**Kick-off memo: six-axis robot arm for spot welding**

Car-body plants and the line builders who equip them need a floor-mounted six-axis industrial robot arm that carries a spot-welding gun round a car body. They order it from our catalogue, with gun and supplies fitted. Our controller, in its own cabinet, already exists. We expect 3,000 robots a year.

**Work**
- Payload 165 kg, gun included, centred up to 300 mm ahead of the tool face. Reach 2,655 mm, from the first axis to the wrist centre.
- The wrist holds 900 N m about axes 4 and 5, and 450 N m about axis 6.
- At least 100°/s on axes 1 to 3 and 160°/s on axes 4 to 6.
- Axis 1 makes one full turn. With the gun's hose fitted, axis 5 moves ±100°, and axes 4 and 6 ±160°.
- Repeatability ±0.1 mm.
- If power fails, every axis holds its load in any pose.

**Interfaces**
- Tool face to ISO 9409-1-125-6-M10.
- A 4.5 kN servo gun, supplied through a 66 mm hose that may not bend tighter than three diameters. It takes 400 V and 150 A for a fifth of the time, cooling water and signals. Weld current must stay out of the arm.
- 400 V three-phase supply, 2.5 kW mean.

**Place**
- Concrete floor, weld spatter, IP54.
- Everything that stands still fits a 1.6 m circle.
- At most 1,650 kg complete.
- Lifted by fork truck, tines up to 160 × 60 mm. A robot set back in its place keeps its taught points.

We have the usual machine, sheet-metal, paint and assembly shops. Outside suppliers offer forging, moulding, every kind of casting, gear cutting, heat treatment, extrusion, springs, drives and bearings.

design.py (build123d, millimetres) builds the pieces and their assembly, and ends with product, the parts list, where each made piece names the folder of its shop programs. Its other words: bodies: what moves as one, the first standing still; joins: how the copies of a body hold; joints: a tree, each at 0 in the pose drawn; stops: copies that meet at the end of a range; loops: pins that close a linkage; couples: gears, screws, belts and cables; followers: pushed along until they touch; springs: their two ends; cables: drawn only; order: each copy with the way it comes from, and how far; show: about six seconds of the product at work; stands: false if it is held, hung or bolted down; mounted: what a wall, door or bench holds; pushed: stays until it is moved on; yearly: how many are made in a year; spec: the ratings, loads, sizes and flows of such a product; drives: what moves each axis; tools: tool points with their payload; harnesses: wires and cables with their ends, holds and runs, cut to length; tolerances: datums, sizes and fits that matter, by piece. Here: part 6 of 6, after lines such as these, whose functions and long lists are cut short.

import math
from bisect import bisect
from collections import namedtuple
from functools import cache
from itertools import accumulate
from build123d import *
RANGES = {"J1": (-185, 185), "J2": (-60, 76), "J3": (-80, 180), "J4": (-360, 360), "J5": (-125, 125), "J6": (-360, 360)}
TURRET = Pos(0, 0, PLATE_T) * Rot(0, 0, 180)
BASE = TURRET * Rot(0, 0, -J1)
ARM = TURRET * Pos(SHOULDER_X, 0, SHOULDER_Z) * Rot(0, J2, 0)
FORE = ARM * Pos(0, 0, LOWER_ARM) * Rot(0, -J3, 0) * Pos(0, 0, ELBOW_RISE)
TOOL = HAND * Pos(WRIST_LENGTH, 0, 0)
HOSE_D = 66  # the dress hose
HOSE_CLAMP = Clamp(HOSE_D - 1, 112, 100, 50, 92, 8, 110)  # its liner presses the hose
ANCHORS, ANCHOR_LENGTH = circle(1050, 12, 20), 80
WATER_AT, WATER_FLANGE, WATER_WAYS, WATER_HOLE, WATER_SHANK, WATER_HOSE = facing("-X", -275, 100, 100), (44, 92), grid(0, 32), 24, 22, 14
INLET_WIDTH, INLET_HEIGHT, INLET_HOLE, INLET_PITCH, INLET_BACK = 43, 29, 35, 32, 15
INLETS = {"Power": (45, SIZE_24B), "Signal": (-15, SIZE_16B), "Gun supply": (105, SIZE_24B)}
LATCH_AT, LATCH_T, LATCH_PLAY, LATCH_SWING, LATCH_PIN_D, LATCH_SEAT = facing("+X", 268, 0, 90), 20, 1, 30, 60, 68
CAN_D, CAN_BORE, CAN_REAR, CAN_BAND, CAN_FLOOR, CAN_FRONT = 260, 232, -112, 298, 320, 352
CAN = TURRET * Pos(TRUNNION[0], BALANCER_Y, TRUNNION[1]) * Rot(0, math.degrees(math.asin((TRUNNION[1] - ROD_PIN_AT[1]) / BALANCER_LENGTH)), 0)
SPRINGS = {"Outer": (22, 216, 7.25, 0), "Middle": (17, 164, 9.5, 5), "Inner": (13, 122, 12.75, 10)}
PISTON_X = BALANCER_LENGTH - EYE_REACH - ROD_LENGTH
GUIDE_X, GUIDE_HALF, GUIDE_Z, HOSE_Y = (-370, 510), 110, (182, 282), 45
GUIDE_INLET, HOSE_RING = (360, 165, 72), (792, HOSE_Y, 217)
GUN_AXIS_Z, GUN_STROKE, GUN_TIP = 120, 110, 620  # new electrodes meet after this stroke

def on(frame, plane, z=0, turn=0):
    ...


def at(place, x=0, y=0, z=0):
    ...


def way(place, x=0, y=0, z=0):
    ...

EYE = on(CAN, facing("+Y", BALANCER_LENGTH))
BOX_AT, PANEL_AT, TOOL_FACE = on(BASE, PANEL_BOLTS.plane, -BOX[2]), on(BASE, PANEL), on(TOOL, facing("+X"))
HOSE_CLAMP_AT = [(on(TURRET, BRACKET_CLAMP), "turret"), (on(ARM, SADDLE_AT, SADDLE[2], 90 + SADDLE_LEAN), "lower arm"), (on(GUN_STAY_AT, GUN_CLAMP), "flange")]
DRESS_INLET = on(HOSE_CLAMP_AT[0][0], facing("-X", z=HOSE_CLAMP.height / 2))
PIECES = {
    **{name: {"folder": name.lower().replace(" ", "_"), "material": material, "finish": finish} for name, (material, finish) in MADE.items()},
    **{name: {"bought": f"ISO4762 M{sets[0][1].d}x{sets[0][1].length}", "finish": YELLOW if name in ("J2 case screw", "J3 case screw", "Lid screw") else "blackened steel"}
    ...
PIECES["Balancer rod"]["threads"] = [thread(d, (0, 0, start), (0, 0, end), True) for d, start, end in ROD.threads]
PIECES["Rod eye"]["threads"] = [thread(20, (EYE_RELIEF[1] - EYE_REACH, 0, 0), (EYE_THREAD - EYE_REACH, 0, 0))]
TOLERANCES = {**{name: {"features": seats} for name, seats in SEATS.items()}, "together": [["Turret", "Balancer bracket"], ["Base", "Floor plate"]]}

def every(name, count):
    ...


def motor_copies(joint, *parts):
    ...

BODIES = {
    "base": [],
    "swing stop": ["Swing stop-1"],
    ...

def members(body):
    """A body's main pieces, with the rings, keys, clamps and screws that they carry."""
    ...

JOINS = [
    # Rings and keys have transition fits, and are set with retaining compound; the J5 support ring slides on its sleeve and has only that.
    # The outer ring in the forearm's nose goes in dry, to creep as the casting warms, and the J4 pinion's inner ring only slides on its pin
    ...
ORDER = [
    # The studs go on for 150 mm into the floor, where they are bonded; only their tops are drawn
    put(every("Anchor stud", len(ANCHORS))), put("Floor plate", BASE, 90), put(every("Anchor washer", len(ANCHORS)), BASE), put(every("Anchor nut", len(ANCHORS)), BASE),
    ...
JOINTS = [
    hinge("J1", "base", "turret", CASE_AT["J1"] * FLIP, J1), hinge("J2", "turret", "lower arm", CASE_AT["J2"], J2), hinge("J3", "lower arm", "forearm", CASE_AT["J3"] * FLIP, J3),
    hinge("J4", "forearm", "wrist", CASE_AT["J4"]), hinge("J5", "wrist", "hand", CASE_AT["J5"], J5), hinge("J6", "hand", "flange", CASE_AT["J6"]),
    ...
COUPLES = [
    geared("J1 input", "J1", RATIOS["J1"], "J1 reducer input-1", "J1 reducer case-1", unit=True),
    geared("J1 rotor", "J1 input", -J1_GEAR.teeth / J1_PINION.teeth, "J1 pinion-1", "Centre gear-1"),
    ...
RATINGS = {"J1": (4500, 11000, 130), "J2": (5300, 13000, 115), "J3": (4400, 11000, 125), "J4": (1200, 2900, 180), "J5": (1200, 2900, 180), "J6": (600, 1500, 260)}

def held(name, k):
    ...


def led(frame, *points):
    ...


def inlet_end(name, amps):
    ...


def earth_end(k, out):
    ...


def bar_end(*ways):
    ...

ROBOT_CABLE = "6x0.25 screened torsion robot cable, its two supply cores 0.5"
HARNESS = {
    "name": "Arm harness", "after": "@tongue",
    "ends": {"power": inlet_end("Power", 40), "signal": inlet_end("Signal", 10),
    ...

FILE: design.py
EARTH_LINKS = {
    "name": "Earth links", "after": "Earth screw-2",
    "ends": {"earth bar": bar_end(0, 1, 2), "panel earth": earth_end(1, way(BASE, y=1)), "base earth": earth_end(2, [0, 0, 1]),
             "frame": {"on": "Power inlet-1", "by": "ferrule", "at": at(PANEL_AT, INLETS["Power"][0], -50, -INLET_BACK), "out": way(PANEL_AT, z=-1)}},
    "runs": [["earth bar", 255, *led(BASE, (-345, -150, 170), (-370, -75, 175)), "frame"], ["earth bar", 125, *led(BASE, (-338, -160, 160)), "base earth"],
             ["earth bar", 250, *led(BASE, (-352, -150, 140), (-395, -108, 165)), "panel earth"]],
    "wires": [["PE", f"earth bar.{k}", f"{end}.1", f"{size} mm2 flex 600 V green-yellow"] for k, (end, size) in enumerate((("frame", 10), ("base earth", 6), ("panel earth", 6)), 1)],
}
WATER_INLET = on(BASE, WATER_AT, -WATER_SHANK)
GUN_WIRES = [("weld L1", 35, "silicone brown", 67), ("weld L2", 35, "silicone black", 67), ("gun U", 1.5, "brown", 8), ("gun V", 1.5, "black", 8), ("gun W", 1.5, "grey", 8),
             ("gun brake+", 0.5, "red", 0.5), ("gun brake-", 0.5, "blue", 0.5)]
GUN_SIGNALS = [[("gun 5V", "brown 0.5 mm2", 0.3), ("gun 0V", "white 0.5 mm2", 0.3), ("gun data+", "green", 0.02), ("gun data-", "yellow", 0.02),
                ("gun sense+", "pink", 0.001), ("gun sense-", "grey", 0.001)],
               [("gun 24V", "brown 0.5 mm2", 0.1), ("gun thermostat", "white 0.5 mm2", 0.1), ("gun coil+", "green", 0.02), ("gun coil-", "yellow", 0.02),
                ("gun tips+", "pink", 0.001), ("gun tips-", "grey", 0.001)]]
GUN_SUPPLY = {
    "name": "Gun supply", "after": "@tongue",
    "ends": {"inlet": inlet_end("Gun supply", 150),
             **{line: {"on": "Base-1", "drawn": "Water inlet-1", "by": "fitting", "at": at(WATER_INLET, *spot), "out": way(WATER_INLET, z=-1)} for line, spot in zip(("flow", "return"), WATER_WAYS)},
             "dress": {"on": "Hose clamp-1", "drawn": "Dress inlet-1", "by": "heavy-duty 40", "amps": 150, "at": at(DRESS_INLET, z=HOSE_CLAMP.length / 2 + 60),
                       "out": way(DRESS_INLET, z=1), "fitted_in_place": True}},
    "holds": {"base": held("Main clamp", 2), **{name: {**held("Main clamp", k), "after": f"Main clamp-{2 * k}"} for k, name in ((4, "mast"), (5, "post"))}},
    "runs": [{"via": ["inlet", 345, *led(BASE, (-300, -8, 100)), "base"], "cover": "sleeve"},
             *([line, 212, *led(BASE, (-180, 42, 94 - v)), "base"] for line, (_, v) in zip(("flow", "return"), WATER_WAYS)),
             # A slack loop in the base takes part of the twist off the hoses
             {"via": ["base", 1420, *led(BASE, (30, -55, 80), (155, 10, 55), (110, 160, 55), (10, 130, 110), (2, 24, 215)), *led(TURRET, (0, 22, 420)), "mast"], "cover": "sleeve"},
             {"via": ["mast", 330, *led(TURRET, (-70, 5, 975)), "post"], "cover": "sleeve"},
             {"via": ["post", 935, *led(TURRET, (-300, -50, 640), (-395, -25, 520), (-415, 120, 465), (-415, 340, 490)), "dress"], "cover": "sleeve"}],
    "wires": [*([net, f"inlet.{k}", f"dress.{k}", f"{size} mm2 flex 600 V {colour}", amps] for k, (net, size, colour, amps) in enumerate(GUN_WIRES, 1)),
              ["PE", "inlet.PE", "dress.PE", "16 mm2 flex 600 V green-yellow"]],
    "cables": [*({"kind": ROBOT_CABLE, "d": 6.5, "from": "inlet", "to": "dress",
                  "cores": [[net, str(pin), str(pin), colour, load] for pin, (net, colour, load) in enumerate(cores, 11 + 6 * k)]} for k, cores in enumerate(GUN_SIGNALS)),
               *({"kind": f"black PU hose {WATER_HOSE}x10", "d": WATER_HOSE, "from": line, "to": "dress"} for line in ("flow", "return"))],
}
FRAMES = {"turret": TURRET, "lower arm": ARM, "forearm": FORE, "flange": TOOL}


def hose(d, finish, *marks):
    """A hose of the dress pack through marks (body, point, way), each in its body's frame."""
    return {"d": d, "finish": finish, "through": [[body, at(FRAMES[body], *point), way(FRAMES[body], *along)] for body, point, along in marks]}


def clamped(k, side, beyond=0):
    place, body = HOSE_CLAMP_AT[k - 1]
    seen = FRAMES[body].inverse() * place
    return body, at(seen, beyond, z=HOSE_CLAMP.height / 2), way(seen, side)


BLUE_HOSE, RED_HOSE, GUIDE_MOUTH = "#182650 plastic", "#781c24 plastic", (GUIDE_X[1] - 55, HOSE_Y, sum(GUIDE_Z) / 2)
# The gun's leads and water lines run inside these hoses, in the same sizes as in the gun supply, and are not drawn singly. With the pack fitted, the controller keeps
# J4 and J6 within 180 degrees either way, and the gun and its hose clamp off the forearm
HOSES = [
    # 1,260 mm of hose bow outward between the first two clamps, which J2 takes 1,180 apart at most, and 1,500 round the elbow,
    # where they keep a radius of three diameters at both ends of J3
    hose(HOSE_D, BLUE_HOSE, clamped(1, 1, HOSE_CLAMP.length / 2 + 5), ("turret", (-10, 520, 480), (1, 0.85, 0)), ("turret", (160, 630, 520), (1, 0.3, 0.6)),
         ("turret", (238, 610, 675), (-0.1, -0.4, 1)), ("lower arm", (88, 460, 360), (0, -0.55, 1)), clamped(2, -1),
         ("lower arm", (-35, 510, 875), (-0.05, 1, 0.75)), ("lower arm", (55, 725, 955), (1, 0.9, 0)), ("lower arm", (275, 785, 880), (1, -0.3, -0.55)),
         ("forearm", (445, 620, 35), (0.3, -1, 0.2)), ("forearm", (435, 415, 60), (-0.35, -1, 0.1)),
         ("forearm", (GUIDE_INLET[0], GUIDE_INLET[1] + 11, GUIDE_INLET[2]), (0, -1, 0))),
    # 1,650 mm bow outward between the ring and the gun. By estimate they keep a radius of three diameters with each wrist axis moving alone,
    # but not with two far out together, and the lie drawn here is tighter in places. The guide pays out more where the wrist winds them up
    hose(HOSE_D, BLUE_HOSE, ("forearm", GUIDE_MOUTH, (1, 0, 0)), ("forearm", HOSE_RING, (1, 0, -0.05)), ("forearm", (910, 50, 200), (1, 0.15, -0.15)), ("forearm", (1050, 125, 175), (1, 1, -0.15)),
         ("forearm", (1160, 630, 110), (1, 1, -0.1)), ("forearm", (1260, 725, 35), (0.55, 0.5, -1)), ("flange", (-200, 735, -85), (0.1, -0.25, -1)), ("flange", (-170, 655, -195), (0.35, -1, -0.6)),
         clamped(3, 1), ("flange", (50, 188, -170), (1, -0.45, 0)), ("flange", (150, 140, -160), (1, -0.5, 0.2)), ("flange", (228, 60, -137), (0.85, -0.2, 0.5))),
    hose(20, "black rubber", ("flange", (40, 30, 270), (-0.2, 0, 1)), ("flange", (110, 30, 385), (1, 0, 0)), ("flange", (180, 30, 270), (-0.2, 0, -1))),
    hose(14, "black rubber", ("flange", (195, -30, 240), (1, 0, 0.6)), ("flange", (260, -20, 340), (1, 0, 0.2)), ("flange", (320, 0, 266), (0, 0, -1))),
    *(hose(14, RED_HOSE, ("flange", (50, 60, 140 - drop), (-1, 0, 0)), ("flange", (-15, 140, 70 - drop), (0, 0.5, -1)), ("flange", (170, 175, -35 - drop), (1, 0, 0)),
           ("flange", (440, 120, 70 - drop), (0.6, -0.6, 0.6)), ("flange", (455, 55, 130 - drop), (0, -1, 0))) for drop in (0, 30)),
    *(hose(d, finish, ("flange", (x, y, -90), (-0.2, 0, -1)), ("flange", ((x + end) / 2, y + 20, low), (1, 0, 0)), ("flange", (end, y, -170), (0, 0, 1)))
      for d, finish, x, y, low, end in ((20, "black rubber", 70, 40, -365, 300), (16, "black rubber", 100, -30, -325, 275), (14, RED_HOSE, 150, 10, -275, 390))),
]

product = {
    "name": "Six-axis industrial robot arm, 165 kg, with spot welding gun",
    "yearly": 3000,
    "pieces": PIECES,
    "bodies": {body: members(body) for body in BODIES},
    "joins": JOINS,
    "tolerances": TOLERANCES,
    "joints": JOINTS,
    "couples": COUPLES,
    "loops": [{"between": ["balancer rod", "lower arm"], "at": at(EYE), "axis": way(EYE, z=1)}],
    "followers": [{"joint": "swing stop", "between": ["Swing stop-1", "J1 buffer-1"], "pushed": True}],
    "stops": [{"joint": "gun", "at": 0, "between": ["Gun ram-1", "Gun actuator-1"]}, {"joint": "gun", "at": GUN_STROKE, "between": ["Gun ram-1", "Gun arm-1"]},
              *({"joint": "swing stop", "at": angle, "between": ["Swing stop-1", "Base-1"]} for angle in (0, -2 * LATCH_SWING))],
    "springs": [{"copy": f"{name} spring-1", "from": ["balancer rod", at(CAN, PISTON_X + sizes[3])], "to": ["balancer can", at(CAN, CAN_FLOOR)]} for name, sizes in SPRINGS.items()],
    "drives": [*({"joint": j, "by": motor_copies(j, "motor", "rotor"), "rated": rated, "peak": peak, "speed": speed, "brake": True, **({"with": "J4"} if j == "J5" else {"with": "J5"} if j == "J6" else {})}
                 for j, (rated, peak, speed) in RATINGS.items()),
               {"joint": "gun", "by": ["Gun actuator-1", "Gun ram-1"], "rated": 2000, "peak": 4500, "speed": 250, "brake": True}],
    "tools": [{"on": "Tool flange-1", "at": at(TOOL), "payload_kg": 165}],
    "harnesses": [HARNESS, EARTH_LINKS, GUN_SUPPLY],
    "cables": HOSES,
    "order": ORDER,
    "show": [{"move": {"J1": 40, "J2": 70, "J3": 60, "J5": -40}, "seconds": 1.5}, {"move": {"gun": GUN_STROKE}, "seconds": 0.5}, {"move": {"gun": 0}, "seconds": 0.5},
             {"move": {"J1": -30, "J2": 85, "J3": 95, "J4": 45, "J5": 30, "J6": -70}, "seconds": 1.4}, {"move": {"gun": GUN_STROKE}, "seconds": 0.5}, {"move": {"gun": 0}, "seconds": 0.5},
             {"move": {joint: 0 for joint in RANGES}, "seconds": 1.5}],
    "stands": False,
    "mounted": ["Floor plate-1", *every("Anchor stud", len(ANCHORS))],
    "spec": {"grams": 1480000, "watts": 2500, "volts": 400, "ip": 54, "mates": [["Tool flange-1", "PCD 125"]]},
}
